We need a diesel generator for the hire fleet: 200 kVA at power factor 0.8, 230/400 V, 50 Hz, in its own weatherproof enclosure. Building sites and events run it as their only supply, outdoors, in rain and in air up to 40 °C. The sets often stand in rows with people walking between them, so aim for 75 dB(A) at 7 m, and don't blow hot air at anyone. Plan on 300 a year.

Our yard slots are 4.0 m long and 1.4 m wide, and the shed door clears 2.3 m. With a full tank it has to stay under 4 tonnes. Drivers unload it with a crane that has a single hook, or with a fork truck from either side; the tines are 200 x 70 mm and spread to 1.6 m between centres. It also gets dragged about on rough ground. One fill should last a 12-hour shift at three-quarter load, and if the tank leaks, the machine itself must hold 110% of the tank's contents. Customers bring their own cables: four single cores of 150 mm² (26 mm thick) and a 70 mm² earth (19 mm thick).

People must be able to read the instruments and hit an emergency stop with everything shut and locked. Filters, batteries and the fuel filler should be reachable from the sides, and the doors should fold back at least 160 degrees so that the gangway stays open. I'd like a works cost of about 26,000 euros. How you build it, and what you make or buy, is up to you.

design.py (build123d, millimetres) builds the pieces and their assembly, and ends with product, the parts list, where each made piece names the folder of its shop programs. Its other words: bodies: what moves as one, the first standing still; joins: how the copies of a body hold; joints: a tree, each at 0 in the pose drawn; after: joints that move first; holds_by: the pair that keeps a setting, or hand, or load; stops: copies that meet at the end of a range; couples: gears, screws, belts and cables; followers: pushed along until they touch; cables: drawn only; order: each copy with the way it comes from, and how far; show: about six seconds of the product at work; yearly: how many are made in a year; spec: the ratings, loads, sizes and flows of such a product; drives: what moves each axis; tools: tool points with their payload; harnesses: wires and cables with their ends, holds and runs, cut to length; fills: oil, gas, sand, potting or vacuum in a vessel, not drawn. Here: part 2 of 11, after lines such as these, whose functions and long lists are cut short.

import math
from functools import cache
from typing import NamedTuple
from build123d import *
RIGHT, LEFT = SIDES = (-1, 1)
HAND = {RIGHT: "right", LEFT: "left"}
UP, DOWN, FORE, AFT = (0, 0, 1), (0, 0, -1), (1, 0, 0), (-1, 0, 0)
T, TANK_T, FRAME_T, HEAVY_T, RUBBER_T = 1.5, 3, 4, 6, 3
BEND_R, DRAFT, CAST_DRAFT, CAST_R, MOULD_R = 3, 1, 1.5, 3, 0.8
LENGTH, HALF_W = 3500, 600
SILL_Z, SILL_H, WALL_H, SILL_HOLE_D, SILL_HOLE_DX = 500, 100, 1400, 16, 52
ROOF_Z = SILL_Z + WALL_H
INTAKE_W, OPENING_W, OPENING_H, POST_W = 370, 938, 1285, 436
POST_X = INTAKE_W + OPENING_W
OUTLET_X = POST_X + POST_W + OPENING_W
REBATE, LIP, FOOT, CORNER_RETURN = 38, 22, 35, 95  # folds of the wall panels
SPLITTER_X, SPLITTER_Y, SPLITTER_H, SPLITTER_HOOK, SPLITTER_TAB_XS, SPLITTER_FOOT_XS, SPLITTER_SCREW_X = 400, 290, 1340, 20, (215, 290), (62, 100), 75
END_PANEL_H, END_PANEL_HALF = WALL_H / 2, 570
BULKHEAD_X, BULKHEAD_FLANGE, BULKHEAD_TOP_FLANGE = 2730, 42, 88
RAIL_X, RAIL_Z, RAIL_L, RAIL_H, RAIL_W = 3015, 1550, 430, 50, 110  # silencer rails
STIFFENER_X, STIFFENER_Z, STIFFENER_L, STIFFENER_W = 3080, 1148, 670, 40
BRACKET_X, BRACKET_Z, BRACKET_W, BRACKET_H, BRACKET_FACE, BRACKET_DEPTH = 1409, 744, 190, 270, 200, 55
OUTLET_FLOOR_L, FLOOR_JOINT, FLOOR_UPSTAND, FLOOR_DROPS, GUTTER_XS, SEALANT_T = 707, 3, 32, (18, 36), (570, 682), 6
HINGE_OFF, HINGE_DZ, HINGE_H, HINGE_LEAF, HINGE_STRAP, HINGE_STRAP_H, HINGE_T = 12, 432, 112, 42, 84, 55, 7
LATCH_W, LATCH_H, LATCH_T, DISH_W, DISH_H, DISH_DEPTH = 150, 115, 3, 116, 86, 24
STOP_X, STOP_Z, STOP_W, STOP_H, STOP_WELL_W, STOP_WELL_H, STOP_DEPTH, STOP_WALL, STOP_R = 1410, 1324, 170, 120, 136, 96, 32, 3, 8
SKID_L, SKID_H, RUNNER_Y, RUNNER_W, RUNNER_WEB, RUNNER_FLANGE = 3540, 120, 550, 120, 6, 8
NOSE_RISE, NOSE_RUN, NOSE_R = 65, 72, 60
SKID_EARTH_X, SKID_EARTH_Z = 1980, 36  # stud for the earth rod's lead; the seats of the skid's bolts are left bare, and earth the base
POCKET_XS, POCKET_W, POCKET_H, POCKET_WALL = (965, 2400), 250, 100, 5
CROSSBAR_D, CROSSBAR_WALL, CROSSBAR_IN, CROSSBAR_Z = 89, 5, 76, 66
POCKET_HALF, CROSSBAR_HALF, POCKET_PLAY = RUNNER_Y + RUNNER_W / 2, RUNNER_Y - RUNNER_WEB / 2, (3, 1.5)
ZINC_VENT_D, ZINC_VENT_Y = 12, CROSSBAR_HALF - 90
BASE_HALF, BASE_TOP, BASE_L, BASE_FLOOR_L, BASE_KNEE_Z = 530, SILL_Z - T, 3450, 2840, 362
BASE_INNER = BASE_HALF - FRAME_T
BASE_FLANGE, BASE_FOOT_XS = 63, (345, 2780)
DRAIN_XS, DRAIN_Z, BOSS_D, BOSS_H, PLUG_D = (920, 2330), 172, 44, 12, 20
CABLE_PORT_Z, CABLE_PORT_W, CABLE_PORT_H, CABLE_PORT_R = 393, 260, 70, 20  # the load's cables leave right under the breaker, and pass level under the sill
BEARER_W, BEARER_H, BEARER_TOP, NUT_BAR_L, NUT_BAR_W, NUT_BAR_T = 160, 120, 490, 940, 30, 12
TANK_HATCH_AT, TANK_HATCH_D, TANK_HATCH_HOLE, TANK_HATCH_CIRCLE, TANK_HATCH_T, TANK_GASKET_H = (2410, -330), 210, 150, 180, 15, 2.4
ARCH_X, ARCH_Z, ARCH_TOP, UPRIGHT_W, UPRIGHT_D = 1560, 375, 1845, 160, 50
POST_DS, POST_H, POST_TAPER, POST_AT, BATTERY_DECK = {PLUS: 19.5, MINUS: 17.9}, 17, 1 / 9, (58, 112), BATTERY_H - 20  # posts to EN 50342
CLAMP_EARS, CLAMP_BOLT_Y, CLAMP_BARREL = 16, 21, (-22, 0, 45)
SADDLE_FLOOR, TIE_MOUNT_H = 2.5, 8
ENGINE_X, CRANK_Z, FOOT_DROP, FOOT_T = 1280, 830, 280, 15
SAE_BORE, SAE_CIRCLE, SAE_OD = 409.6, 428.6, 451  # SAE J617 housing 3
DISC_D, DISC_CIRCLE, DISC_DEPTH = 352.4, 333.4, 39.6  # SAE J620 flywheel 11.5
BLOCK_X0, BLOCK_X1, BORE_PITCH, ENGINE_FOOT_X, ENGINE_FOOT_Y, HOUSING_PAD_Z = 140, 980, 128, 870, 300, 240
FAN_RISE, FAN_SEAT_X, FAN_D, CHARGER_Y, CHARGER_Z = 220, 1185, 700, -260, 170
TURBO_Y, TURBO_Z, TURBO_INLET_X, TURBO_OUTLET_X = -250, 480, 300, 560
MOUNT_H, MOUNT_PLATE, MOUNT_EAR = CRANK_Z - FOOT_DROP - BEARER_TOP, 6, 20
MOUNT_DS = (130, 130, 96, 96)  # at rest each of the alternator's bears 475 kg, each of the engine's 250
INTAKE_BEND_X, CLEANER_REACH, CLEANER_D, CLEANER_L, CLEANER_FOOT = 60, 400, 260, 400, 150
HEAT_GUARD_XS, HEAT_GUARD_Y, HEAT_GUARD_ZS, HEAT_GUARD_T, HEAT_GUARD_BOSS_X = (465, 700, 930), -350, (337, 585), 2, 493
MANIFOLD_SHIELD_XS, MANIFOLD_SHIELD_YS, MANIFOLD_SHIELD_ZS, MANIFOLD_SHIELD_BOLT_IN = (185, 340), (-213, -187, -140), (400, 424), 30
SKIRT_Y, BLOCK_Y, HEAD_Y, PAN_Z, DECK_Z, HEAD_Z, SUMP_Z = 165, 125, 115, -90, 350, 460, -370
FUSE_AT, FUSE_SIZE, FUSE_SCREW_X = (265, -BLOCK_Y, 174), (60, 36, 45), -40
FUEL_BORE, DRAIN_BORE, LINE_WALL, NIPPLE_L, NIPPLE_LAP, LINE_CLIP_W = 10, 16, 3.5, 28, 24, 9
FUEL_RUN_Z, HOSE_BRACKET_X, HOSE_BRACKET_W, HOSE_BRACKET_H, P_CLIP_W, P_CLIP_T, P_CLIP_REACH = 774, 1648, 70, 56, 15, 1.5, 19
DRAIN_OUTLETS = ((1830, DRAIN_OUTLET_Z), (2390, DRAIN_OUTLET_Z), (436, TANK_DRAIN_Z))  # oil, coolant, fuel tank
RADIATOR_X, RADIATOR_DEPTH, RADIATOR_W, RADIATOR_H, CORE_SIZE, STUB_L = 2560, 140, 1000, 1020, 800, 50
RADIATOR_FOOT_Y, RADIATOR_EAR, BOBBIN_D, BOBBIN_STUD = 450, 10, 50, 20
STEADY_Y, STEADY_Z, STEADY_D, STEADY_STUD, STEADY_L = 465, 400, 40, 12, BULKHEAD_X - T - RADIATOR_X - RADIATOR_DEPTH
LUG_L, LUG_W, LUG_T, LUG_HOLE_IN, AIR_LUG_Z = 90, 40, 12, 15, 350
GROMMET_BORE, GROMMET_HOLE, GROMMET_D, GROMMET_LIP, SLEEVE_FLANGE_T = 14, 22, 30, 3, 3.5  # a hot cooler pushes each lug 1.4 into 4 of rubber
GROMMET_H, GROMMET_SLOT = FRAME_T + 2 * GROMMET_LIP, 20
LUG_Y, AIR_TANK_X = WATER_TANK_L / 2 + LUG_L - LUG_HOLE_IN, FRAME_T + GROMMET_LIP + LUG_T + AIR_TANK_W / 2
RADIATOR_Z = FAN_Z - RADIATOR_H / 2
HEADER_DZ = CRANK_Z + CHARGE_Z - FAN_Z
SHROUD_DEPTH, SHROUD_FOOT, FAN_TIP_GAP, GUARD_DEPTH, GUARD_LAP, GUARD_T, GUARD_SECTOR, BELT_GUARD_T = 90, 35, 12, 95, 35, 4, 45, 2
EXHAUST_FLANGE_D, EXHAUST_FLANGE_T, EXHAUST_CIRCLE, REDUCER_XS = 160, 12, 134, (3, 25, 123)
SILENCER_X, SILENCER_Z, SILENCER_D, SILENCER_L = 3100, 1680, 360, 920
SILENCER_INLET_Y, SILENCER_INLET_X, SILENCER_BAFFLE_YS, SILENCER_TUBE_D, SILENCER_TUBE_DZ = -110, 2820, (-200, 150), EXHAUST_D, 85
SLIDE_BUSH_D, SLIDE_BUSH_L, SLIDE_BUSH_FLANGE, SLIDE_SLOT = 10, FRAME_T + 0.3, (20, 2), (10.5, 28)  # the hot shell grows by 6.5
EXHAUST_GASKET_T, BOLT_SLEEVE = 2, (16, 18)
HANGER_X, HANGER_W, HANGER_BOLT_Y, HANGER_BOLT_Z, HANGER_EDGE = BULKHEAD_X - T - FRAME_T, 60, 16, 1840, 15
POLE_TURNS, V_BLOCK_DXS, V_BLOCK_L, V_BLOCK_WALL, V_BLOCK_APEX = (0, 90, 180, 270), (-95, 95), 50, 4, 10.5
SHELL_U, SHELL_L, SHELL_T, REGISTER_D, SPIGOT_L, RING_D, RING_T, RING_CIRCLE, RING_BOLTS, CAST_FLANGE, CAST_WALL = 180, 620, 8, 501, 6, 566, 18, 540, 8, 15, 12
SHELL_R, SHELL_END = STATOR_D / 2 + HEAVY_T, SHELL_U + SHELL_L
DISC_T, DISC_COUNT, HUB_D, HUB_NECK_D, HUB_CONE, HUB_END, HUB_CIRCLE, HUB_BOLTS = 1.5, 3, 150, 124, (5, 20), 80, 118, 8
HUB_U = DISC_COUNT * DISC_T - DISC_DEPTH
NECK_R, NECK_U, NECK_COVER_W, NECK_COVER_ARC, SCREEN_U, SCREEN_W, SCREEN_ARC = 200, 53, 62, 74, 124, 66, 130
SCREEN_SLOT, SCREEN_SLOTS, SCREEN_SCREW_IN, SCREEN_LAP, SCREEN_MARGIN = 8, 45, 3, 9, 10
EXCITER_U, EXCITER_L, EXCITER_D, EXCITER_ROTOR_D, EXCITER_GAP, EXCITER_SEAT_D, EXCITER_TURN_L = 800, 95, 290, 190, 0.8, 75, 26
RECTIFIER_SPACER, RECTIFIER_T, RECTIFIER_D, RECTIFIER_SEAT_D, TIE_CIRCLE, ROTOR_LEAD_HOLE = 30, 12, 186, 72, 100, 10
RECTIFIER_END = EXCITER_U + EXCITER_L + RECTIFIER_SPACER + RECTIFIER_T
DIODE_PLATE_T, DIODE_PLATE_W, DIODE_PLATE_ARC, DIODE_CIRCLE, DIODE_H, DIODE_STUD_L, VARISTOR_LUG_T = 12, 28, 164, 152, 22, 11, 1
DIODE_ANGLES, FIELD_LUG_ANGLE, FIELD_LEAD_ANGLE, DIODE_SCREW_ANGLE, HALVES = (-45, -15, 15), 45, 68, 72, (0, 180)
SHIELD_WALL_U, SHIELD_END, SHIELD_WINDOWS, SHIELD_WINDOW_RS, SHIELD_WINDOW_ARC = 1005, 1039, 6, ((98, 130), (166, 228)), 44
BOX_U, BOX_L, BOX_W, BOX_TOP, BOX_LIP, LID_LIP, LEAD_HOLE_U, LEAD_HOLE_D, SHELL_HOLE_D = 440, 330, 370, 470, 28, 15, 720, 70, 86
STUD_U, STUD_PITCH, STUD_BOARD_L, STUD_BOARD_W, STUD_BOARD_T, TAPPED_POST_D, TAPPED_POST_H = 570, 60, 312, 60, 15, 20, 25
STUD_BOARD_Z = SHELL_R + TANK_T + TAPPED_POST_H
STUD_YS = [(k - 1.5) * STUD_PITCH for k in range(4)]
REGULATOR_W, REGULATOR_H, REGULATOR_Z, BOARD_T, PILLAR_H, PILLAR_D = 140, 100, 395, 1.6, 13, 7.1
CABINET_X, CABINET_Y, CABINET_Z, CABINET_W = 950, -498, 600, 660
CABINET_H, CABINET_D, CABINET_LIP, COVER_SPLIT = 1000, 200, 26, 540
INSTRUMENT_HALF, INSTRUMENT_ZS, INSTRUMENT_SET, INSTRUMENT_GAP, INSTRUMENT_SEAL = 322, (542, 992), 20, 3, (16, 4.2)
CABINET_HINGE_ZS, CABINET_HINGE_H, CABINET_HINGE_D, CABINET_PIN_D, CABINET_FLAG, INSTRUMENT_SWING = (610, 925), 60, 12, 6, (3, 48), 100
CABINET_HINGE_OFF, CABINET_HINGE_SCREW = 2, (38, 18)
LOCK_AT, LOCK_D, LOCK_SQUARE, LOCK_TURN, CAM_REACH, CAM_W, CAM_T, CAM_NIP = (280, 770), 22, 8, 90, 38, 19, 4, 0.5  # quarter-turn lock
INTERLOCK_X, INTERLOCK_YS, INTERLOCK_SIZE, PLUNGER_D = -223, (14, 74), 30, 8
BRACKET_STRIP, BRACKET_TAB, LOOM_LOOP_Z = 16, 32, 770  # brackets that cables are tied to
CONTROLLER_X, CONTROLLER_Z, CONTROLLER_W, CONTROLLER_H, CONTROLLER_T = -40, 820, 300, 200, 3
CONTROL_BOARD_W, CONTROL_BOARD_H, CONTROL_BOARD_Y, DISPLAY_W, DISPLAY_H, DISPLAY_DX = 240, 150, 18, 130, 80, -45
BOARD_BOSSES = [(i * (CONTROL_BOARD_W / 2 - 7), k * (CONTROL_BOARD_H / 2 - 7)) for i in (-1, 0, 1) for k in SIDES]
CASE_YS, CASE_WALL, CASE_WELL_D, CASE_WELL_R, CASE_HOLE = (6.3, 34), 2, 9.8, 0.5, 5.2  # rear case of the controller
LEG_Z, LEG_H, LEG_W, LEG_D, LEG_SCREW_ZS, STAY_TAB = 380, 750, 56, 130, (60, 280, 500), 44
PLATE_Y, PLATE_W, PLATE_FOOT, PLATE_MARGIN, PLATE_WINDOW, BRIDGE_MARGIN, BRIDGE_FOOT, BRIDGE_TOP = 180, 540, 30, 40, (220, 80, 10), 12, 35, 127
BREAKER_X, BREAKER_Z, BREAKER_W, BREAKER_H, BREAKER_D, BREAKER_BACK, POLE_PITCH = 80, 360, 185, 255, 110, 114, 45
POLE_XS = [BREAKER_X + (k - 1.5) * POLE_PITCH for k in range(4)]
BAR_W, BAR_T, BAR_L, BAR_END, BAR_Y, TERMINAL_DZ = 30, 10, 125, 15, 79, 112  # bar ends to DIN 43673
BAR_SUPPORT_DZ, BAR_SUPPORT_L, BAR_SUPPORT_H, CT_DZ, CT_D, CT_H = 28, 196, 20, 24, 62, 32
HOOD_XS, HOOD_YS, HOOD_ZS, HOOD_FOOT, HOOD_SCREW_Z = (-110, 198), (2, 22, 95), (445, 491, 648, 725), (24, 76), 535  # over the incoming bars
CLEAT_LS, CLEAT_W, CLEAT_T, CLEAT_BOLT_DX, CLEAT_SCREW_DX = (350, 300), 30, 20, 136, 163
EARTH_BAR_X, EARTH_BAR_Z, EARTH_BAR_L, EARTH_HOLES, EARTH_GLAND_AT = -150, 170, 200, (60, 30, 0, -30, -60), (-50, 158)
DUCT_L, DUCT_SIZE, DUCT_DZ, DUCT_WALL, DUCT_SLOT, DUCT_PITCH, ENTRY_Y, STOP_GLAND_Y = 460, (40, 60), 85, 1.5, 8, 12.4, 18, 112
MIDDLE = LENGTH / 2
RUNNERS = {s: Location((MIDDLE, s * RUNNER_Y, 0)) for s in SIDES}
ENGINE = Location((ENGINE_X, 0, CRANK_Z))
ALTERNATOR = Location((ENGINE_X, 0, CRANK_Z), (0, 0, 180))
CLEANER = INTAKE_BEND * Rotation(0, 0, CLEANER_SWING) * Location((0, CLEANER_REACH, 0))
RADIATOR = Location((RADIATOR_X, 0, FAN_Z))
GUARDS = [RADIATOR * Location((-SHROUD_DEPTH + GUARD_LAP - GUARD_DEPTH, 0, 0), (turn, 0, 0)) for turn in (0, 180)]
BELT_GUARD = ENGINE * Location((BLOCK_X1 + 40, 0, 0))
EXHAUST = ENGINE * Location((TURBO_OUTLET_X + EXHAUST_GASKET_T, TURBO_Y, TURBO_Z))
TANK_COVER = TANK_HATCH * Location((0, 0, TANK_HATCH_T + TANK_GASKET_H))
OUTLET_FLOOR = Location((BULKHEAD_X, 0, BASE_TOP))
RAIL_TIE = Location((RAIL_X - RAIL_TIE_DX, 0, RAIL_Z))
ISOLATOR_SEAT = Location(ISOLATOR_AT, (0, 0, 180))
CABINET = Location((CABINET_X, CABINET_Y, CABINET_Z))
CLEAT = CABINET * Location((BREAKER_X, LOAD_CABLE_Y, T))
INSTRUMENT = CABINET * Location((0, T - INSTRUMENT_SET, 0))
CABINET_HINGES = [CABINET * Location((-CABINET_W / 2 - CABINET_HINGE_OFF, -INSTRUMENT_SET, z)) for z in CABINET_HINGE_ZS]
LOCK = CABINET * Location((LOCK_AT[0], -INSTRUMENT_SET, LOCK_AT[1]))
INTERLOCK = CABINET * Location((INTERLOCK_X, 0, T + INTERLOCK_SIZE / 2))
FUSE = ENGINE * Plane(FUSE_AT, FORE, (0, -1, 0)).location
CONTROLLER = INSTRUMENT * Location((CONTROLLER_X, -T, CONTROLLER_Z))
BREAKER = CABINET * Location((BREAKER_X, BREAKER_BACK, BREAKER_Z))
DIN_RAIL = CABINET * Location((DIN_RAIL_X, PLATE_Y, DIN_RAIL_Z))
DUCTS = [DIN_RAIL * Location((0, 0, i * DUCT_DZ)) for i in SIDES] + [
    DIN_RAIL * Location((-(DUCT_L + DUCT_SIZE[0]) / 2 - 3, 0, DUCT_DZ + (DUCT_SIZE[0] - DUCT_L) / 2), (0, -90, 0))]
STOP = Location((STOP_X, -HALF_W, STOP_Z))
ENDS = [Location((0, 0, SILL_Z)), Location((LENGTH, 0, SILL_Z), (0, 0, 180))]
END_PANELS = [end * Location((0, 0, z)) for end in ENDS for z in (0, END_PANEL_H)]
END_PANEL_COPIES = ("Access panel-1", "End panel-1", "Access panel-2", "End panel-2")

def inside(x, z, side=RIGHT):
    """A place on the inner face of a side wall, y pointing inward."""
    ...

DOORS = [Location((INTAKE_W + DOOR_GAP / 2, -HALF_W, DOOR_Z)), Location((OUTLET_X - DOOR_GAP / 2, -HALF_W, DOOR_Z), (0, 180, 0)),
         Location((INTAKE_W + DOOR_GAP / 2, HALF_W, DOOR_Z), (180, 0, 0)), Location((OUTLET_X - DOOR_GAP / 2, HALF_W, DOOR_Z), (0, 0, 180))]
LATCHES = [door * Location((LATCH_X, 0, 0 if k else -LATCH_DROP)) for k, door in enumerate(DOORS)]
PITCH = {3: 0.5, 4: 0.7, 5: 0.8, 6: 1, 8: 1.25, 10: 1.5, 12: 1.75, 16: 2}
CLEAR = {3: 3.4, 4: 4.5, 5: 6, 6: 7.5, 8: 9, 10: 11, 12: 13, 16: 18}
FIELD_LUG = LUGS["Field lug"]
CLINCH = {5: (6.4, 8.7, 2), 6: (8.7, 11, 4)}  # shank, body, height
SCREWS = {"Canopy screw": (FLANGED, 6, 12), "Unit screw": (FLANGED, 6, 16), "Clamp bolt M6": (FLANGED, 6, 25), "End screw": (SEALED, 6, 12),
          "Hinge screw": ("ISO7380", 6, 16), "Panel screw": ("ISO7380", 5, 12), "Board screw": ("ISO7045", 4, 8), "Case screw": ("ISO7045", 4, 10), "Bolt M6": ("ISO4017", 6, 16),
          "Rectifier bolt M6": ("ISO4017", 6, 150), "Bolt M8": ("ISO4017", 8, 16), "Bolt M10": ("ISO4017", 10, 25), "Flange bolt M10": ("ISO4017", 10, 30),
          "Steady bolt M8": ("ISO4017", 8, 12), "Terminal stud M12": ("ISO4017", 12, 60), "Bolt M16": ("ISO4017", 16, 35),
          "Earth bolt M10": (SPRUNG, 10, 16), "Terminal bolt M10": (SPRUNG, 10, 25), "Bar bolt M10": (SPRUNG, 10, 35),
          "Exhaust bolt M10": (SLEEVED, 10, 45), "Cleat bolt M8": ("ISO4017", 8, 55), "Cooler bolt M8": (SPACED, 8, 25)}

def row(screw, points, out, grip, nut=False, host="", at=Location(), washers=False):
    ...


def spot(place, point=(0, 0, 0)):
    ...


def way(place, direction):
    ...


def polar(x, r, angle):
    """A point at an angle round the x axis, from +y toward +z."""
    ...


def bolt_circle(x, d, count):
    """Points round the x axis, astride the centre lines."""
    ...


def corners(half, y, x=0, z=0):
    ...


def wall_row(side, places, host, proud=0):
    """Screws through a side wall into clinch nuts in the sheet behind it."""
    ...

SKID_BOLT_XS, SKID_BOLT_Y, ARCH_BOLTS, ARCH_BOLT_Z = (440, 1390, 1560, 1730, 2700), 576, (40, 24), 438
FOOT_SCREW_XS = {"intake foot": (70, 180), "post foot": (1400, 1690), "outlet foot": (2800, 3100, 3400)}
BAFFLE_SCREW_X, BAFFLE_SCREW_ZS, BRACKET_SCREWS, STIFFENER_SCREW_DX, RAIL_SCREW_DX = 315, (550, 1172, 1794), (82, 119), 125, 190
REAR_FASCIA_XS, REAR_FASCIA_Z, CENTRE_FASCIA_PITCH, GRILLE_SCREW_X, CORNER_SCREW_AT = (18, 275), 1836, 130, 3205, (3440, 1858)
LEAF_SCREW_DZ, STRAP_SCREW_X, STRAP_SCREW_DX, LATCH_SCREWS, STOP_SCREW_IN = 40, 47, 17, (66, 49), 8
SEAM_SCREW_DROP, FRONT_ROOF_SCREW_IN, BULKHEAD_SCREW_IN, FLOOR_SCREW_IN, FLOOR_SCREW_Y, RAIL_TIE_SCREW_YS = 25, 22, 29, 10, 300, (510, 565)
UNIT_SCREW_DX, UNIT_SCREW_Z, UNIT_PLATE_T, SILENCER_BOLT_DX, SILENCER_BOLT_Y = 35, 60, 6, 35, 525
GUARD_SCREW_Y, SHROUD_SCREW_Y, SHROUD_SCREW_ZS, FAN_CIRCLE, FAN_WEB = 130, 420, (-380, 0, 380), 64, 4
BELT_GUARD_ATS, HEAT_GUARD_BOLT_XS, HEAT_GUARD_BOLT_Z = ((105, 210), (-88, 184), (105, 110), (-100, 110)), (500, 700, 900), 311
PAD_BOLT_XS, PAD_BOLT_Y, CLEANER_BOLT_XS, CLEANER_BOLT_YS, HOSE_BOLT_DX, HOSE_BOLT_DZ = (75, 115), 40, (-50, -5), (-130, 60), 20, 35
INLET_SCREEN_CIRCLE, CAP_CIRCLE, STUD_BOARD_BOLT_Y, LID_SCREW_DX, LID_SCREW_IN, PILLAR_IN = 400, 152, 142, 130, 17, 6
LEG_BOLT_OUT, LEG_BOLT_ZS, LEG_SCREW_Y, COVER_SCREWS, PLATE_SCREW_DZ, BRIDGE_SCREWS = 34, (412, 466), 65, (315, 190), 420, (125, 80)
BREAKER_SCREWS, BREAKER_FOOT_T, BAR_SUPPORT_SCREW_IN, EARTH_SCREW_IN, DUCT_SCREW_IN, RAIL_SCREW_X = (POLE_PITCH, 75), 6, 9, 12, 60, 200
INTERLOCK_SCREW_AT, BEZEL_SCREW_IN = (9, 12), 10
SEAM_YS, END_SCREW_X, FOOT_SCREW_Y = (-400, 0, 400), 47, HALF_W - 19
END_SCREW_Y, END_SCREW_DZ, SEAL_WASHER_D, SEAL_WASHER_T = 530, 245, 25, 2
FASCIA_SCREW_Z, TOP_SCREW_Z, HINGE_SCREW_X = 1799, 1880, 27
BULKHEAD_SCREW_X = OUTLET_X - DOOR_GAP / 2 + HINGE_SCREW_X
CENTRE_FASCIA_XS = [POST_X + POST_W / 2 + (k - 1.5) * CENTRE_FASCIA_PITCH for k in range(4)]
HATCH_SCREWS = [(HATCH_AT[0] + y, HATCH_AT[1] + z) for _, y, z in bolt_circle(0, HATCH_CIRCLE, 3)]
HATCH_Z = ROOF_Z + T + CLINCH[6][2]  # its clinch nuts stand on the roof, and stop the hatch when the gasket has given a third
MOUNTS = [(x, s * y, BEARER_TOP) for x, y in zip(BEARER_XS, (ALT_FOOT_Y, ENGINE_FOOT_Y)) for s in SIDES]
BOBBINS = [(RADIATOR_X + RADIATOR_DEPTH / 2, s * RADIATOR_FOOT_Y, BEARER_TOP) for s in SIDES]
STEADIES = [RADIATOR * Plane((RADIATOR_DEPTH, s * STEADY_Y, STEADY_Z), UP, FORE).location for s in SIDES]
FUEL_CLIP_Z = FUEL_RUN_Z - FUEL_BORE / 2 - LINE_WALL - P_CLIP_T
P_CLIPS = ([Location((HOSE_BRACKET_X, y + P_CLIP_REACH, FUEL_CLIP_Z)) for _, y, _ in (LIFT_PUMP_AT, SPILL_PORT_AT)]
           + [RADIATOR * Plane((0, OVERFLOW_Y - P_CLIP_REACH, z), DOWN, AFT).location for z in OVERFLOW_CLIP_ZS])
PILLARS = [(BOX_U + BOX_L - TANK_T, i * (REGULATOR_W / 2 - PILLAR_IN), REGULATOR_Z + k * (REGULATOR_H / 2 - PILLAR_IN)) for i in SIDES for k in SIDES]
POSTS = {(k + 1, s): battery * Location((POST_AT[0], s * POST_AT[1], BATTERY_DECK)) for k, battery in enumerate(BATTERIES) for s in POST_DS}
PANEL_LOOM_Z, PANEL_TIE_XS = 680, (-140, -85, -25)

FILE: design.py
# Cable ties: the copy that carries the mount, and its place, with x along the wires
TIES = {name: (host, frame * Plane(at, along, out).location) for host, frame, mounts in (
    ("Engine block-1", ENGINE, [*((f"right {k + 1}", (x, -BLOCK_Y, 215), FORE, (0, -1, 0)) for k, x in enumerate((220, 380, 580, 780))),
                                *((f"rear {k + 1}", (BLOCK_X0, y, 295), (0, 1, 0), AFT) for k, y in enumerate((-80, 80))),
                                ("left 1", (158, BLOCK_Y, 265), (1, 0, -1), (0, 1, 0)), ("left 2", (410, BLOCK_Y, 215), FORE, (0, 1, 0)),
                                ("skirt", (480, SKIRT_Y, -60), DOWN, (0, 1, 0))]),
    ("Terminal box-1", ALTERNATOR, [*((f"box floor {HAND[-s]}", (640, s * 70, SHELL_R + TANK_T), (0, 1, 0), UP) for s in SIDES),
                                    ("box side", (640, BOX_W / 2 - TANK_T, 330), UP, (0, -1, 0))]),
    ("Box rear wall-1", ALTERNATOR, [(f"box wall {HAND[-s]}", (BOX_U + BOX_L - TANK_T, s * 100, 350), UP, AFT) for s in SIDES]),
    ("Mounting plate-1", CABINET, [("bars", (-70, PLATE_Y, 600), FORE, (0, -1, 0)), ("trip", (-110, PLATE_Y, 420), FORE, (0, -1, 0)),
                                   ("transformers", (-150, PLATE_Y, 600), FORE, (0, -1, 0)),
                                   *((name, (INTERLOCK_X, PLATE_Y, z), DOWN, (0, -1, 0)) for name, z in (("bond", 320), ("interlock", 110)))]),
    ("Instrument door-1", INSTRUMENT, [(f"panel {k + 1}", (x, 0, PANEL_LOOM_Z), FORE, (0, 1, 0)) for k, x in enumerate(PANEL_TIE_XS)]))
    for name, at, along, out in mounts}
# Brackets that hold a cable off its surroundings: their places, as for the ties, and their height
TIE_BRACKETS = {"Plate loom bracket": ([CABINET * Plane((-257, PLATE_Y, LOOM_LOOP_Z), DOWN, (0, -1, 0)).location], 30),
                "Door loom bracket": ([INSTRUMENT * Plane((-205, 0, LOOM_LOOP_Z), DOWN, (0, 1, 0)).location], 28)}

FIX = {("saddle", name): row("Panel screw", [(0, 0, SADDLE_FLOOR)], UP, SADDLE_FLOOR, at=place) for name, (host, place) in TIES.items() if host == "Engine block-1"}
for (k, s), post in POSTS.items():
    FIX["post clamp", k, s] = row("Clamp bolt M6", [(-CLAMP_EARS / 2, s * CLAMP_BOLT_Y, POST_H / 2)], AFT, CLAMP_EARS, nut=True, at=post)
for s in SIDES:
    n, hand = 1 if s == RIGHT else 2, HAND[s]
    FIX["skid", s] = row("Bolt M16", [(x, s * SKID_BOLT_Y, SKID_H + FRAME_T) for x in SKID_BOLT_XS], UP, FRAME_T + RUNNER_FLANGE, nut=True)
    FIX["arch", s] = row("Bolt M16", corners(ARCH_BOLTS, s * BASE_HALF, ARCH_X, ARCH_BOLT_Z), (0, s, 0), FRAME_T + HEAVY_T, nut=True)
    for name, xs in FOOT_SCREW_XS.items():
        FIX[name, s] = row("Canopy screw", [(x, s * FOOT_SCREW_Y, SILL_Z + T) for x in xs], UP, 2 * T)
    FIX["rail tie", s] = row("Canopy screw", [(0, s * y, FRAME_T) for y in RAIL_TIE_SCREW_YS], UP, FRAME_T, at=RAIL_TIE)
    FIX["baffle", s] = wall_row(s, [(BAFFLE_SCREW_X, z) for z in BAFFLE_SCREW_ZS], f"Intake baffle {hand}-1")
    FIX["splitter foot", s] = row("Canopy screw", [(SPLITTER_SCREW_X, s * (SPLITTER_Y + LIP), BASE_TOP + T)], UP, T)
    FIX["post bracket", s] = wall_row(s, [(x, z) for x, _, z in corners(BRACKET_SCREWS, 0, BRACKET_X, BRACKET_Z)], f"Post bracket-{n}")
    FIX["rear fascia", s] = wall_row(s, [(x, REAR_FASCIA_Z) for x in REAR_FASCIA_XS], f"Intake panel {hand}-1", T)
    FIX["centre fascia", s] = wall_row(s, [(x, FASCIA_SCREW_Z) for x in CENTRE_FASCIA_XS] + [(x, TOP_SCREW_Z) for x in CENTRE_FASCIA_XS[::3]],
                                       f"Centre post {hand}-1", T)
    FIX["bulkhead side", s] = wall_row(s, [(BULKHEAD_SCREW_X, z) for z in (FASCIA_SCREW_Z, TOP_SCREW_Z)], "Bulkhead-1")
    FIX["grille side", s] = wall_row(s, [(GRILLE_SCREW_X, FASCIA_SCREW_Z), CORNER_SCREW_AT], "Outlet grille-1")
    FIX["stiffener", s] = wall_row(s, [(STIFFENER_X + i * STIFFENER_SCREW_DX, STIFFENER_Z) for i in SIDES], f"Panel stiffener-{n}")
    FIX["rail", s] = row("Canopy screw", [(RAIL_X + i * RAIL_SCREW_DX, s * HALF_W, RAIL_Z - RAIL_H / 2) for i in SIDES], (0, s, 0), T)
    screw, grip = ("Canopy screw", FRAME_T) if s == RIGHT else ("Unit screw", SLIDE_BUSH_L + SLIDE_BUSH_FLANGE[1])
    FIX["silencer", s] = row(screw, [(SILENCER_X + i * SILENCER_BOLT_DX, s * SILENCER_BOLT_Y, RAIL_Z + grip) for i in SIDES], UP, grip)
    FIX["shroud", s] = row("Canopy screw", [(-T, s * SHROUD_SCREW_Y, z) for z in SHROUD_SCREW_ZS], AFT, T, at=RADIATOR)
    for k, (y, out) in enumerate(((0, (0, -1, 0)), (-GUARD_SCREW_Y, UP), (-GUARD_SCREW_Y, DOWN))):
        FIX["guard", s, k] = row("Canopy screw", [Vector(out) * (CORE_SIZE / 2 + GUARD_T) + (GUARD_DEPTH - GUARD_LAP / 2, y, 0)], out, GUARD_T + T,
                                 host="Fan shroud-1", at=GUARDS[n - 1])
    for i in SIDES:
        for name, u, r, arc in (("screen", SCREEN_U, SHELL_R, SCREEN_ARC), ("neck cover", NECK_U, NECK_R, NECK_COVER_ARC)):
            angle = 90 + 90 * s + i * (arc / 2 - SCREEN_SCREW_IN)
            FIX[name, s, i] = row("Panel screw", [polar(u, r + T, angle)], polar(0, 1, angle), T, at=ALTERNATOR)
for k, panel in enumerate(END_PANELS):
    for s in SIDES:
        FIX["end wall", k, s] = row("End screw", [(0, s * END_SCREW_Y, END_PANEL_H / 2 + i * END_SCREW_DZ) for i in SIDES], AFT, 2 * T,
                                    host=f"Intake panel {HAND[s]}-1" if k < 2 else f"Outlet panel {HAND[-s]}-1", at=panel)
    if k % 2:
        FIX["end top", k] = row("End screw", [(END_SCREW_X, y, END_PANEL_H + T) for y in SEAM_YS], UP, 2 * T, host=END_PANEL_COPIES[k], at=panel)
for k, end in enumerate(ENDS):  # under the access panels the screws hold only the sill
    FIX["end foot", k] = row("Canopy screw", [(END_SCREW_X, y, 0) for y in SEAM_YS], UP, T, at=end)
for k, door in enumerate(DOORS):
    FIX["hinge leaf", k] = row("Hinge screw", [(-HINGE_SCREW_X, -HINGE_T, i * HINGE_DZ + j * LEAF_SCREW_DZ) for i in SIDES for j in SIDES], (0, -1, 0),
                               HINGE_T + 2 * T, at=door)
    FIX["hinge strap", k] = row("Hinge screw", corners((STRAP_SCREW_DX, HINGE_DZ), -HINGE_T, STRAP_SCREW_X), (0, -1, 0), HINGE_T + T, at=door)
    FIX["latch", k] = row("Panel screw", corners(LATCH_SCREWS, -LATCH_T), (0, -1, 0), LATCH_T + T, at=LATCHES[k])
for k, i in enumerate(SIDES):
    FIX["leg", k] = row("Bolt M10", [(CABINET_X + i * (CABINET_W / 2 + LEG_BOLT_OUT), -BASE_HALF, z) for z in LEG_BOLT_ZS], (0, -1, 0), 2 * FRAME_T, nut=True)
    FIX["cabinet", k] = row("Canopy screw", [(i * (CABINET_W / 2 + FRAME_T), LEG_SCREW_Y, z) for z in LEG_SCREW_ZS[:3 - k]], (i, 0, 0), FRAME_T + T,
                            host="Cabinet wrapper-1", at=CABINET)
    FIX["cabinet hinge", k] = row("Panel screw", [(CABINET_HINGE_OFF - CABINET_FLAG[0], CABINET_HINGE_SCREW[0], j * CABINET_HINGE_SCREW[1]) for j in SIDES], AFT,
                                  CABINET_FLAG[0] + T, host="Cabinet wrapper-1", at=CABINET_HINGES[k])
    FIX["roof seam", k] = row("Canopy screw", [(POST_X + POST_W / 2 + i * (POST_W / 2 + T), y, ROOF_Z - SEAM_SCREW_DROP) for y in SEAM_YS], (i, 0, 0), 2 * T,
                              host="Centre roof-1")
FIX |= {
    ("skid earth",): row("Bar bolt M10", [(SKID_EARTH_X, RUNNER_WEB / 2 - RUNNER_Y, SKID_EARTH_Z)], (0, 1, 0), RUNNER_WEB, nut=True),
    ("front roof",): row("End screw", [(OUTLET_X - FRONT_ROOF_SCREW_IN, y, ROOF_Z + T) for y in SEAM_YS], UP, 2 * T, host="Bulkhead-1"),
    ("grille top",): row("End screw", [(BULKHEAD_SCREW_X, y, ROOF_Z + T) for y in SEAM_YS], UP, 2 * T, host="Bulkhead-1"),
    ("hatch",): row("End screw", [(x, y, HATCH_Z + T) for x, y in HATCH_SCREWS], UP, T),
    ("stay",): row("Unit screw", [(CABINET_W / 2 + 2 * FRAME_T, LEG_SCREW_Y, LEG_SCREW_ZS[-1])], FORE, 2 * FRAME_T + T, host="Cabinet wrapper-1", at=CABINET),
    ("bulkhead foot",): row("Canopy screw", [(BULKHEAD_X - BULKHEAD_SCREW_IN, y, BEARER_TOP + T) for y in SEAM_YS], UP, T),
    ("stop well",): row("Panel screw", corners((STOP_W / 2 - STOP_SCREW_IN, STOP_H / 2 - STOP_SCREW_IN), -STOP_WALL), (0, -1, 0), STOP_WALL + T,
                        host="Centre post right-1", at=STOP),
    ("floor upstand",): row("Canopy screw", [(T, s * FLOOR_SCREW_Y, FLOOR_UPSTAND - FLOOR_SCREW_IN) for s in SIDES], FORE, 2 * T, host="Bulkhead-1", at=OUTLET_FLOOR),
    ("outlet floor",): row("Canopy screw", [(OUTLET_FLOOR_L - FLOOR_SCREW_IN, s * FLOOR_SCREW_Y, T) for s in SIDES], UP, T, at=OUTLET_FLOOR),
    ("tank hatch",): row("Unit screw", [(x, y, TANK_T) for _, x, y in bolt_circle(0, TANK_HATCH_CIRCLE, 6)], UP, TANK_T + TANK_GASKET_H, at=TANK_COVER),
    ("turbine",): row("Exhaust bolt M10", bolt_circle(EXHAUST_FLANGE_T, EXHAUST_CIRCLE, 4), FORE, EXHAUST_FLANGE_T + EXHAUST_GASKET_T, at=EXHAUST),
    ("hanger",): row("Canopy screw", [(BULKHEAD_X, SILENCER_INLET_Y + s * HANGER_BOLT_Y, HANGER_BOLT_Z) for s in SIDES], FORE, T),
    ("mount base",): row("Bolt M10", [(x, y + i * (d / 2 + MOUNT_EAR), z + MOUNT_PLATE) for (x, y, z), d in zip(MOUNTS, MOUNT_DS) for i in SIDES], UP,
                         MOUNT_PLATE + HEAVY_T),
    ("mount top",): row("Bolt M16", [(x, y, z + MOUNT_H + FOOT_T) for x, y, z in MOUNTS], UP, FOOT_T),
    ("radiator",): row("Bolt M10", [(x, y, RADIATOR_Z + RADIATOR_EAR) for x, y, _ in BOBBINS], UP, RADIATOR_EAR),
    ("steadies",): row("Steady bolt M8", [spot(steady, (0, 0, STEADY_L + T)) for steady in STEADIES], FORE, T),
    ("cooler lugs", "air"): row("Cooler bolt M8", [(-GROMMET_LIP, s * LUG_Y, i * AIR_LUG_Z) for s in SIDES for i in SIDES], AFT, GROMMET_H, at=RADIATOR),
    ("cooler lugs", "water"): row("Cooler bolt M8", [(RADIATOR_DEPTH + GROMMET_LIP, s * LUG_Y, i * HEADER_DZ) for s in SIDES for i in SIDES], FORE, GROMMET_H,
                                  at=RADIATOR),
    ("fan",): row("Bolt M8", bolt_circle(FAN_SEAT_X + FAN_WEB, FAN_CIRCLE, 4), FORE, FAN_WEB, at=ENGINE * Location((0, 0, FAN_RISE))),
    ("belt guard",): row("Bolt M8", [(BELT_GUARD_T, y, z) for y, z in BELT_GUARD_ATS], FORE, BELT_GUARD_T, at=BELT_GUARD),
    ("cleaner bracket",): row("Bolt M8", [(x, s * PAD_BOLT_Y, HOUSING_PAD_Z + HEAVY_T) for x in PAD_BOLT_XS for s in SIDES], UP, HEAVY_T, at=ENGINE),
    ("cleaner",): row("Bolt M8", [(x, y, -CLEANER_FOOT - HEAVY_T) for x in CLEANER_BOLT_XS for y in CLEANER_BOLT_YS], DOWN, HEAVY_T, at=CLEANER),
    ("heat guard",): row("Bolt M8", [(x, -BLOCK_Y - HEAT_GUARD_T, HEAT_GUARD_BOLT_Z) for x in HEAT_GUARD_BOLT_XS], (0, -1, 0), HEAT_GUARD_T, at=ENGINE),
    ("heat guard top",): row("Bolt M8", [(HEAT_GUARD_BOSS_X, TURBO_Y, HEAT_GUARD_ZS[1])], UP, HEAT_GUARD_T, at=ENGINE),
    ("manifold shield",): row("Bolt M8", [(x - i * MANIFOLD_SHIELD_BOLT_IN, -BLOCK_Y - HEAT_GUARD_T, HEAT_GUARD_BOLT_Z) for x, i in zip(MANIFOLD_SHIELD_XS, SIDES)],
                              (0, -1, 0), HEAT_GUARD_T, at=ENGINE),
    ("hose bracket",): row("Bolt M8", [(HOSE_BRACKET_X + i * HOSE_BOLT_DX, SKIRT_Y + HEAVY_T, FUEL_CLIP_Z + HOSE_BOLT_DZ) for i in SIDES], (0, 1, 0), HEAVY_T),
    ("fuel clips",): row("Canopy screw", [spot(clip, (0, 0, 2 * P_CLIP_T)) for clip in P_CLIPS[:2]], UP, 2 * P_CLIP_T),
    ("overflow clips",): row("Canopy screw", [spot(clip, (0, 0, 2 * P_CLIP_T)) for clip in P_CLIPS[2:]], AFT, 2 * P_CLIP_T),
    ("isolator",): row("Canopy screw", [(i * UNIT_SCREW_DX, UNIT_PLATE_T, UNIT_SCREW_Z) for i in SIDES], (0, 1, 0), UNIT_PLATE_T, at=ISOLATOR_SEAT),
    ("prefilter",): row("Unit screw", [(i * UNIT_SCREW_DX, BRACKET_DEPTH + UNIT_PLATE_T, UNIT_SCREW_Z) for i in SIDES], (0, 1, 0), UNIT_PLATE_T + T,
                        host="Post bracket-2", at=inside(BRACKET_X, BRACKET_Z, LEFT)),
    ("housing",): row("Flange bolt M10", bolt_circle(CAST_FLANGE, SAE_CIRCLE, 12), FORE, CAST_FLANGE, at=ALTERNATOR),
    ("flywheel",): row("Bolt M10", bolt_circle(HUB_U, DISC_CIRCLE, 8), FORE, DISC_COUNT * DISC_T, at=ALTERNATOR),
    ("hub",): row("Bolt M16", bolt_circle(-DISC_DEPTH - FRAME_T, HUB_CIRCLE, HUB_BOLTS), AFT, DISC_COUNT * DISC_T + FRAME_T, at=ALTERNATOR),
    ("adaptor",): row("Flange bolt M10", bolt_circle(SHELL_U - CAST_FLANGE, RING_CIRCLE, RING_BOLTS), AFT, CAST_FLANGE, at=ALTERNATOR),
    ("end shield",): row("Flange bolt M10", bolt_circle(SHELL_END + CAST_FLANGE, RING_CIRCLE, RING_BOLTS), FORE, CAST_FLANGE, at=ALTERNATOR),
    ("inlet screen",): row("Panel screw", bolt_circle(SHIELD_WALL_U + T, INLET_SCREEN_CIRCLE, SHIELD_WINDOWS), FORE, T, at=ALTERNATOR),
    ("bearing cap",): row("Panel screw", bolt_circle(SHIELD_END + TANK_T, CAP_CIRCLE, 4), FORE, TANK_T, at=ALTERNATOR),
    ("rectifier",): row("Rectifier bolt M6", [polar(RECTIFIER_END, TIE_CIRCLE / 2, a) for a in POLE_TURNS], FORE, RECTIFIER_END - EXCITER_U, nut=True,
                        at=ALTERNATOR, washers=True),
    ("diode plate",): row("Clamp bolt M6", [polar(RECTIFIER_END + DIODE_PLATE_T + VARISTOR_LUG_T, DIODE_CIRCLE / 2, half + i * DIODE_SCREW_ANGLE)
                                            for half in HALVES for i in SIDES], FORE, DIODE_PLATE_T + VARISTOR_LUG_T, at=ALTERNATOR),
    ("field terminal",): row("Bolt M6", [polar(RECTIFIER_END + DIODE_PLATE_T + FIELD_LUG.t, DIODE_CIRCLE / 2, half + FIELD_LUG_ANGLE) for half in HALVES],
                             FORE, FIELD_LUG.t, at=ALTERNATOR),
    ("stud board",): row("Flange bolt M10", [(STUD_U, s * STUD_BOARD_BOLT_Y, STUD_BOARD_Z + STUD_BOARD_T) for s in SIDES], UP, STUD_BOARD_T,
                         at=ALTERNATOR, washers=True),
    ("studs",): row("Terminal stud M12", [(STUD_U, y, STUD_BOARD_Z) for y in STUD_YS], DOWN, STUD_BOARD_T, nut=True, at=ALTERNATOR, washers=True),
    ("regulator",): row("Board screw", [(u - PILLAR_H - BOARD_T, y, z) for u, y, z in PILLARS], AFT, BOARD_T, at=ALTERNATOR),
    ("box lid",): row("Panel screw", [(BOX_U + BOX_L / 2 + i * LID_SCREW_DX, s * (BOX_W / 2 - LID_SCREW_IN), BOX_TOP + T) for i in SIDES for s in SIDES], UP,
                      T, at=ALTERNATOR),
    ("cabinet cover",): row("Panel screw", corners(COVER_SCREWS, -T, 0, COVER_SPLIT / 2), (0, -1, 0), 2 * T, host="Cabinet wrapper-1", at=CABINET),
    ("lock cam",): row("Panel screw", [(0, INSTRUMENT_SET + T + CAM_T, 0)], (0, 1, 0), CAM_NIP, at=LOCK),
    ("interlock",): row("Panel screw", [Vector(INTERLOCK_SCREW_AT) * i + (0, sum(INTERLOCK_YS) / 2, -INTERLOCK_SIZE / 2 - T) for i in SIDES], DOWN, T,
                        at=INTERLOCK),
    ("fuse",): row("Panel screw", [(FUSE_SCREW_X, 0, SADDLE_FLOOR)], UP, SADDLE_FLOOR, at=FUSE),
    ("mounting plate",): row("Canopy screw", corners(((PLATE_W + PLATE_FOOT) / 2, PLATE_SCREW_DZ), CABINET_D, 0, CABINET_H / 2), (0, 1, 0), 2 * T,
                             host="Mounting plate-1", at=CABINET),
    ("breaker bridge",): row("Canopy screw", corners(BRIDGE_SCREWS, PLATE_Y - TANK_T, BREAKER_X, BREAKER_Z), (0, -1, 0), TANK_T + T,
                             host="Mounting plate-1", at=CABINET),
    ("breaker",): row("Panel screw", corners(BREAKER_SCREWS, -BREAKER_FOOT_T), (0, -1, 0), BREAKER_FOOT_T, at=BREAKER),
    ("bar hood",): row("Canopy screw", [(x + i * (HOOD_FOOT[0] / 2 + BEND_R), PLATE_Y - T, HOOD_SCREW_Z) for x, i in zip(HOOD_XS, SIDES)], (0, -1, 0), 2 * T,
                       host="Mounting plate-1", at=CABINET),

    ("cleat",): row("Unit screw", [(i * CLEAT_SCREW_DX, CLEAT_W / 2, -T) for i in SIDES], DOWN, T, at=CLEAT),
    ("cleat cap",): row("Cleat bolt M8", [(i * CLEAT_BOLT_DX, -CLEAT_W, CLEAT_T / 2) for i in SIDES], (0, -1, 0), CLEAT_W, at=CLEAT),
    ("bars",): row("Terminal bolt M10", [(x, BAR_Y, BREAKER_Z + i * TERMINAL_DZ) for i in SIDES for x in POLE_XS], (0, -1, 0), BAR_T, at=CABINET),
    ("bar support",): row("Unit screw", [(i * (BAR_SUPPORT_L / 2 - BAR_SUPPORT_SCREW_IN), TANK_T, -TERMINAL_DZ - BAR_SUPPORT_DZ) for i in SIDES], (0, 1, 0),
                          TANK_T, at=BREAKER),
    ("lower bars",): row("Clamp bolt M6", [(x, BAR_Y, BREAKER_Z - TERMINAL_DZ - BAR_SUPPORT_DZ) for x in POLE_XS], (0, -1, 0), BAR_T, at=CABINET),
    **{("duct", k): row("Panel screw", [(i * (DUCT_L / 2 - DUCT_SCREW_IN), -DUCT_WALL, 0) for i in SIDES], (0, -1, 0), DUCT_WALL + T,
                        host="Mounting plate-1", at=duct) for k, duct in enumerate(DUCTS)},
    ("earth bar",): row("Clamp bolt M6", [(EARTH_BAR_X, PLATE_Y - BAR_T, EARTH_BAR_Z + i * (EARTH_BAR_L / 2 - EARTH_SCREW_IN)) for i in SIDES], (0, -1, 0),
                        BAR_T + T, host="Mounting plate-1", at=CABINET),
    ("din rail",): row("Panel screw", [(i * RAIL_SCREW_X, -1, 0) for i in SIDES], (0, -1, 0), 1 + T, host="Mounting plate-1", at=DIN_RAIL),
    ("controller",): row("Panel screw", corners((CONTROLLER_W / 2 - BEZEL_SCREW_IN, CONTROLLER_H / 2 - BEZEL_SCREW_IN), -CONTROLLER_T), (0, -1, 0),
                         CONTROLLER_T + T, host="Instrument door-1", at=CONTROLLER),
    ("control board",): row("Case screw", [(x, CONTROL_BOARD_Y + BOARD_T + CASE_WALL, z) for x, z in BOARD_BOSSES], (0, 1, 0), BOARD_T + CASE_WALL, at=CONTROLLER),
}


def rows(*names):
    return [r for key, r in FIX.items() if key[0] in names]


# Features. Sections lie in the two other axes (X: y, z; Y: x, z; Z: x, y)

CUT = Mode.SUBTRACT


def plane(axis, at=0):
    return {"X": Plane.YZ.offset(at), "Y": Plane.XZ.offset(-at), "Z": Plane.XY.offset(at)}[axis]


def prism(axis, sketch, start, end, mode=Mode.ADD):
    """Extrudes a section along an axis."""
    extrude(plane(axis, start) * sketch, end - start, dir=getattr(Axis, axis).direction, mode=mode)


def rect(w, h, r=0, at=((0, 0),)):
    return Sketch([outline([(u + i * w / 2, v + k * h / 2, r) for i, k in ((-1, -1), (1, -1), (1, 1), (-1, 1))]) for u, v in at])


def disc(d, bore=0, at=((0, 0),)):
    centres = [Plane((u, v, 0)) for u, v in at]
    return Sketch([Face(Wire.make_circle(d / 2, c), [Wire.make_circle(bore / 2, c)] if bore else []) for c in centres])


def hexagon(flats):
    with BuildSketch() as sketch:
        RegularPolygon(flats / 2, 6, major_radius=False)
    return sketch.sketch


def outline(points):
    """A polygon; a third number rounds that corner."""
    line, edges, marks = [Vector(p[:2]) for p in points], [], []
    for before, p, after, (_, _, *radius) in zip(line[-1:] + line, line, line[1:] + line, points):
        if any(radius):
            a, b = (before - p).normalized(), (after - p).normalized()
            half = math.acos(a.dot(b)) / 2
            leg, crown = radius[0] / math.tan(half), radius[0] / math.sin(half) - radius[0]
            marks.append([p + a * leg, p + (a + b).normalized() * crown, p + b * leg])
        else:
            marks.append([p])
    for corner, following in zip(marks, marks[1:] + marks):
        if len(corner) > 1:
            edges.append(Edge.make_three_point_arc(*corner))
        edges.append(Edge.make_line(corner[-1], following[0]))
    return Face(Wire(edges))


def bent(points, t, least_r=BEND_R):
    """The section of folded sheet: the metal lies to the left of the line."""
    line = [Vector(p) for p in points]
    lefts = [Vector(0, 0, 1).cross(b - a).normalized() for a, b in zip(line, line[1:])]
    near, far, r = [], [], max(t, least_r)
    for p, a, b in zip(line, [lefts[0], *lefts], [*lefts, lefts[-1]]):
        q, turn = p + (a + b) * (t / (1 + a.dot(b))), a.cross(b).Z
        radii = (0, 0) if abs(turn) < 1e-9 else (r + t, r) if turn > 0 else (r, r + t)
        near.append((p.X, p.Y, radii[0]))
        far.append((q.X, q.Y, radii[1]))
    return outline(near + far[::-1])


def sectors(spans):
    """Pieces of rings: inner radius, outer radius, first and last angle."""
    faces = []
    for r0, r1, a0, a1 in spans:
        inner, outer = ([polar(0, r, a)[1:] for a in (a0, (a0 + a1) / 2, a1)] for r in (r0, r1))
        faces.append(Face(Wire([Edge.make_three_point_arc(*outer), Edge.make_line(outer[2], inner[2]),
                                Edge.make_three_point_arc(*inner[::-1]), Edge.make_line(inner[0], outer[0])])))
    return Sketch(faces)


def spokes(r0, r1, w, count, start=0, arc=360):
    """Radial bars or slots of one width."""
    with BuildSketch() as sketch:
        with PolarLocations((r0 + r1) / 2, count, start, arc, endpoint=arc < 360):
            Rectangle(r1 - r0, w)
    return sketch.sketch


def fold(axis, points, start, end, t=T, least_r=BEND_R):
    prism(axis, bent(points, t, least_r), start, end)


def block(xs, ys, zs, mode=Mode.ADD):
    with Locations(Vector(sum(xs), sum(ys), sum(zs)) / 2):
        Box(*(abs(b - a) for a, b in (xs, ys, zs)), mode=mode)


def rod(axis, d, start, end, at=(0, 0), mode=Mode.ADD, bore=0):
    prism(axis, disc(d, bore, [at]), start, end, mode)


def turned(profile, at=(0, 0), mode=Mode.ADD):
    """Revolves a profile of (x, radius) about an axis along x."""
    revolve(Location((0, *at)) * outline(profile), Axis((0, *at), FORE), mode=mode)


def pipe(points, radius, d, bore=0):
    """Sweeps a round section along straights and bends."""
    with BuildLine() as path:
        FilletPolyline(*points, radius=radius)
    sweep(Plane(points[0], z_dir=Vector(points[1]) - Vector(points[0])) * disc(d, bore), path.wire())


def rolled_hole(place, d, inner_r, outer_r):
    """A hole along z in a shell about y. It is cut before rolling, so its edge stands square to the sheet."""
    spread, sections = math.tan(math.asin(d / 2 / inner_r)), []
    for r in (inner_r - 18, outer_r + 1):
        with BuildSketch(place * Location((0, 0, r))) as section:
            Ellipse(r * spread, d / 2)
        sections.append(section.sketch)
    loft(sections, mode=CUT)


def facing(point, direction):
    """A place whose z points along a direction."""
    return Plane(point, z_dir=direction).location


def nipple(root, direction, bore=FUEL_BORE):
    """A tail for a hose."""
    for d, mode in ((bore, Mode.ADD), (bore - 2, CUT)):
        extrude(facing(Vector(root) - Vector(direction) * 4, direction) * disc(d), NIPPLE_L + 4, mode=mode)


def screw_holes(part, place, clear=(), tapped=(), clinch=()):
    """Drills a piece that stands at place for the rows of screws that pass it, end in it or have their clinch nuts in it."""
    box, back, drills = part.part.bounding_box(), place.inverse(), []
    for names, size in ((clear, CLEAR.get), (tapped, float), (clinch, lambda d: CLINCH[d][0])):
        for r in rows(*names):
            _, d, length = SCREWS[r.screw]
            start, end = (r.grip, length + 3 * PITCH[d]) if names is tapped else (r.grip - r.host_t, r.grip) if names is clinch else (0, r.grip - r.host_t)
            along = way(back, -r.out)
            for head in (spot(back, p) for p in r.points):
                if all(max(a, b) > low + 0.1 and min(a, b) < high - 0.1 for a, b, low, high in zip(head + along * start, head + along * end, box.min, box.max)):
                    drills.append(Solid.make_cylinder(size(d) / 2, end - start + 1, Plane(head + along * (start - 0.5), z_dir=along)))
    add(drills, mode=CUT)


def mirrored(shape, about=Plane.XZ):
    with BuildPart() as part:
        add(shape.mirror(about))
    return part.part


def inside_corners(part, axis, at):
    """The hollow edges in a plane."""
    return part.edges().filter_by_position(getattr(Axis, axis), at - 0.01, at + 0.01).filter_by(lambda edge: edge.is_interior)


# Skid

WEB_WINDOW = (POCKET_W + POCKET_PLAY[0], POCKET_H + POCKET_PLAY[1], 2 * POCKET_WALL)
WEB_WINDOW_ATS = [(x - MIDDLE, RUNNER_FLANGE + WEB_WINDOW[1] / 2) for x in POCKET_XS]


def nose_line(inset):
    """The raised tip of a runner, seen from the side, from the top down."""
    slant = inset * math.tan(math.atan2(NOSE_RUN, NOSE_RISE) / 2)
    return [(inset, SKID_H), (inset, NOSE_RISE + slant), (inset + (NOSE_RISE + slant) * NOSE_RUN / NOSE_RISE, 0)]


@cache
def skid_runner():
    with BuildPart() as part:
        tip = [(x - SKID_L / 2, z, r) for (x, z), r in zip(nose_line(HEAVY_T), (0, NOSE_R, 0))]
        prism("Y", outline(tip + [(-x, z, r) for x, z, r in tip[::-1]]), -RUNNER_W / 2, RUNNER_W / 2)
        for s in SIDES:
            block((-SKID_L / 2, SKID_L / 2), (s * RUNNER_WEB / 2, s * RUNNER_W), (RUNNER_FLANGE, SKID_H - RUNNER_FLANGE), CUT)
        prism("Y", rect(*WEB_WINDOW, WEB_WINDOW_ATS), -RUNNER_WEB / 2, RUNNER_WEB / 2, CUT)
        screw_holes(part, RUNNERS[RIGHT], clear=["skid"])
    return part.part


def make_skid_runner_right():
    with BuildPart() as part:
        add(skid_runner())
        screw_holes(part, RUNNERS[RIGHT], clear=["skid earth"])
    return part.part


def make_skid_runner_left():
    return mirrored(skid_runner())


def make_skid_nose():
    with BuildPart() as part:
        fold("Y", nose_line(0), -RUNNER_W / 2, RUNNER_W / 2, HEAVY_T, NOSE_R)
    return part.part


def box_section(w, h, wall_t, half):
    with BuildPart() as part:
        prism("Y", rect(w, h, 2 * wall_t), -half, half)
        prism("Y", rect(w - 2 * wall_t, h - 2 * wall_t, wall_t), -half, half, CUT)
    return part.part


def round_tube(d, wall_t, length):
    with BuildPart() as part:
        rod("Z", d, 0, length, bore=d - 2 * wall_t)
    return part.part


def make_fork_pocket():
    return box_section(POCKET_W, POCKET_H, POCKET_WALL, POCKET_HALF)


def make_skid_crossbar():
    with BuildPart() as part:
        rod("Y", CROSSBAR_D, -CROSSBAR_HALF, CROSSBAR_HALF, bore=CROSSBAR_D - 2 * CROSSBAR_WALL)
        prism("Z", disc(ZINC_VENT_D, at=[(0, s * ZINC_VENT_Y) for s in SIDES]), -CROSSBAR_D, 0, CUT)
    return part.part


# Base frame

BASE_H = BASE_TOP - SKID_H
BASE_KNEE = BASE_KNEE_Z - SKID_H


def base_side(side):
    return Location((MIDDLE, side * BASE_HALF, SKID_H))


@cache
def base_beam():
    """A side of the base: a channel with sloped ends, its flanges outward."""
    bend, foot = 2 * FRAME_T, [x - MIDDLE for x in BASE_FOOT_XS]
    with BuildPart() as part:
        end = [(BASE_FLOOR_L / 2, 0), (BASE_L / 2, BASE_KNEE), (BASE_L / 2, BASE_H - bend)]
        prism("Y", outline(end + [(-x, z) for x, z in end[::-1]]), 0, FRAME_T)
        block((foot[0] - FRAME_T, foot[1] + FRAME_T), (0, FRAME_T), (0, bend + FRAME_T), CUT)  # bend reliefs
        fold("X", [(-BASE_FLANGE, 0), (FRAME_T, 0), (FRAME_T, 3 * bend)], *foot, FRAME_T)
        fold("X", [(FRAME_T, BASE_H - 3 * bend), (FRAME_T, BASE_H), (-BASE_FLANGE, BASE_H)], -BASE_L / 2, BASE_L / 2, FRAME_T)
        screw_holes(part, base_side(RIGHT), clear=["skid", "arch"], tapped=["intake foot", "post foot", "outlet foot"])
    return part.part


def make_base_beam_right():
    with BuildPart() as part:
        add(base_beam())
        prism("Y", disc(PLUG_D + 4, at=[(x - MIDDLE, DRAIN_Z - SKID_H) for x in DRAIN_XS]), 0, FRAME_T, CUT)
        prism("Y", rect(CABLE_PORT_W, CABLE_PORT_H, CABLE_PORT_R, [(CLEAT.position.X - MIDDLE, CABLE_PORT_Z - SKID_H)]), 0, FRAME_T, CUT)
        screw_holes(part, base_side(RIGHT), clear=["leg"])
    return part.part


def make_base_beam_left():
    with BuildPart() as part:
        add(mirrored(base_beam()))
        prism("Y", disc(PLUG_D + 0.5, at=[(x - MIDDLE, z - SKID_H) for x, z in DRAIN_OUTLETS]), -FRAME_T, 0, CUT)
    return part.part


CABLE_PORT = Location((CLEAT.position.X, -BASE_INNER, CABLE_PORT_Z), (-90, 0, 0))
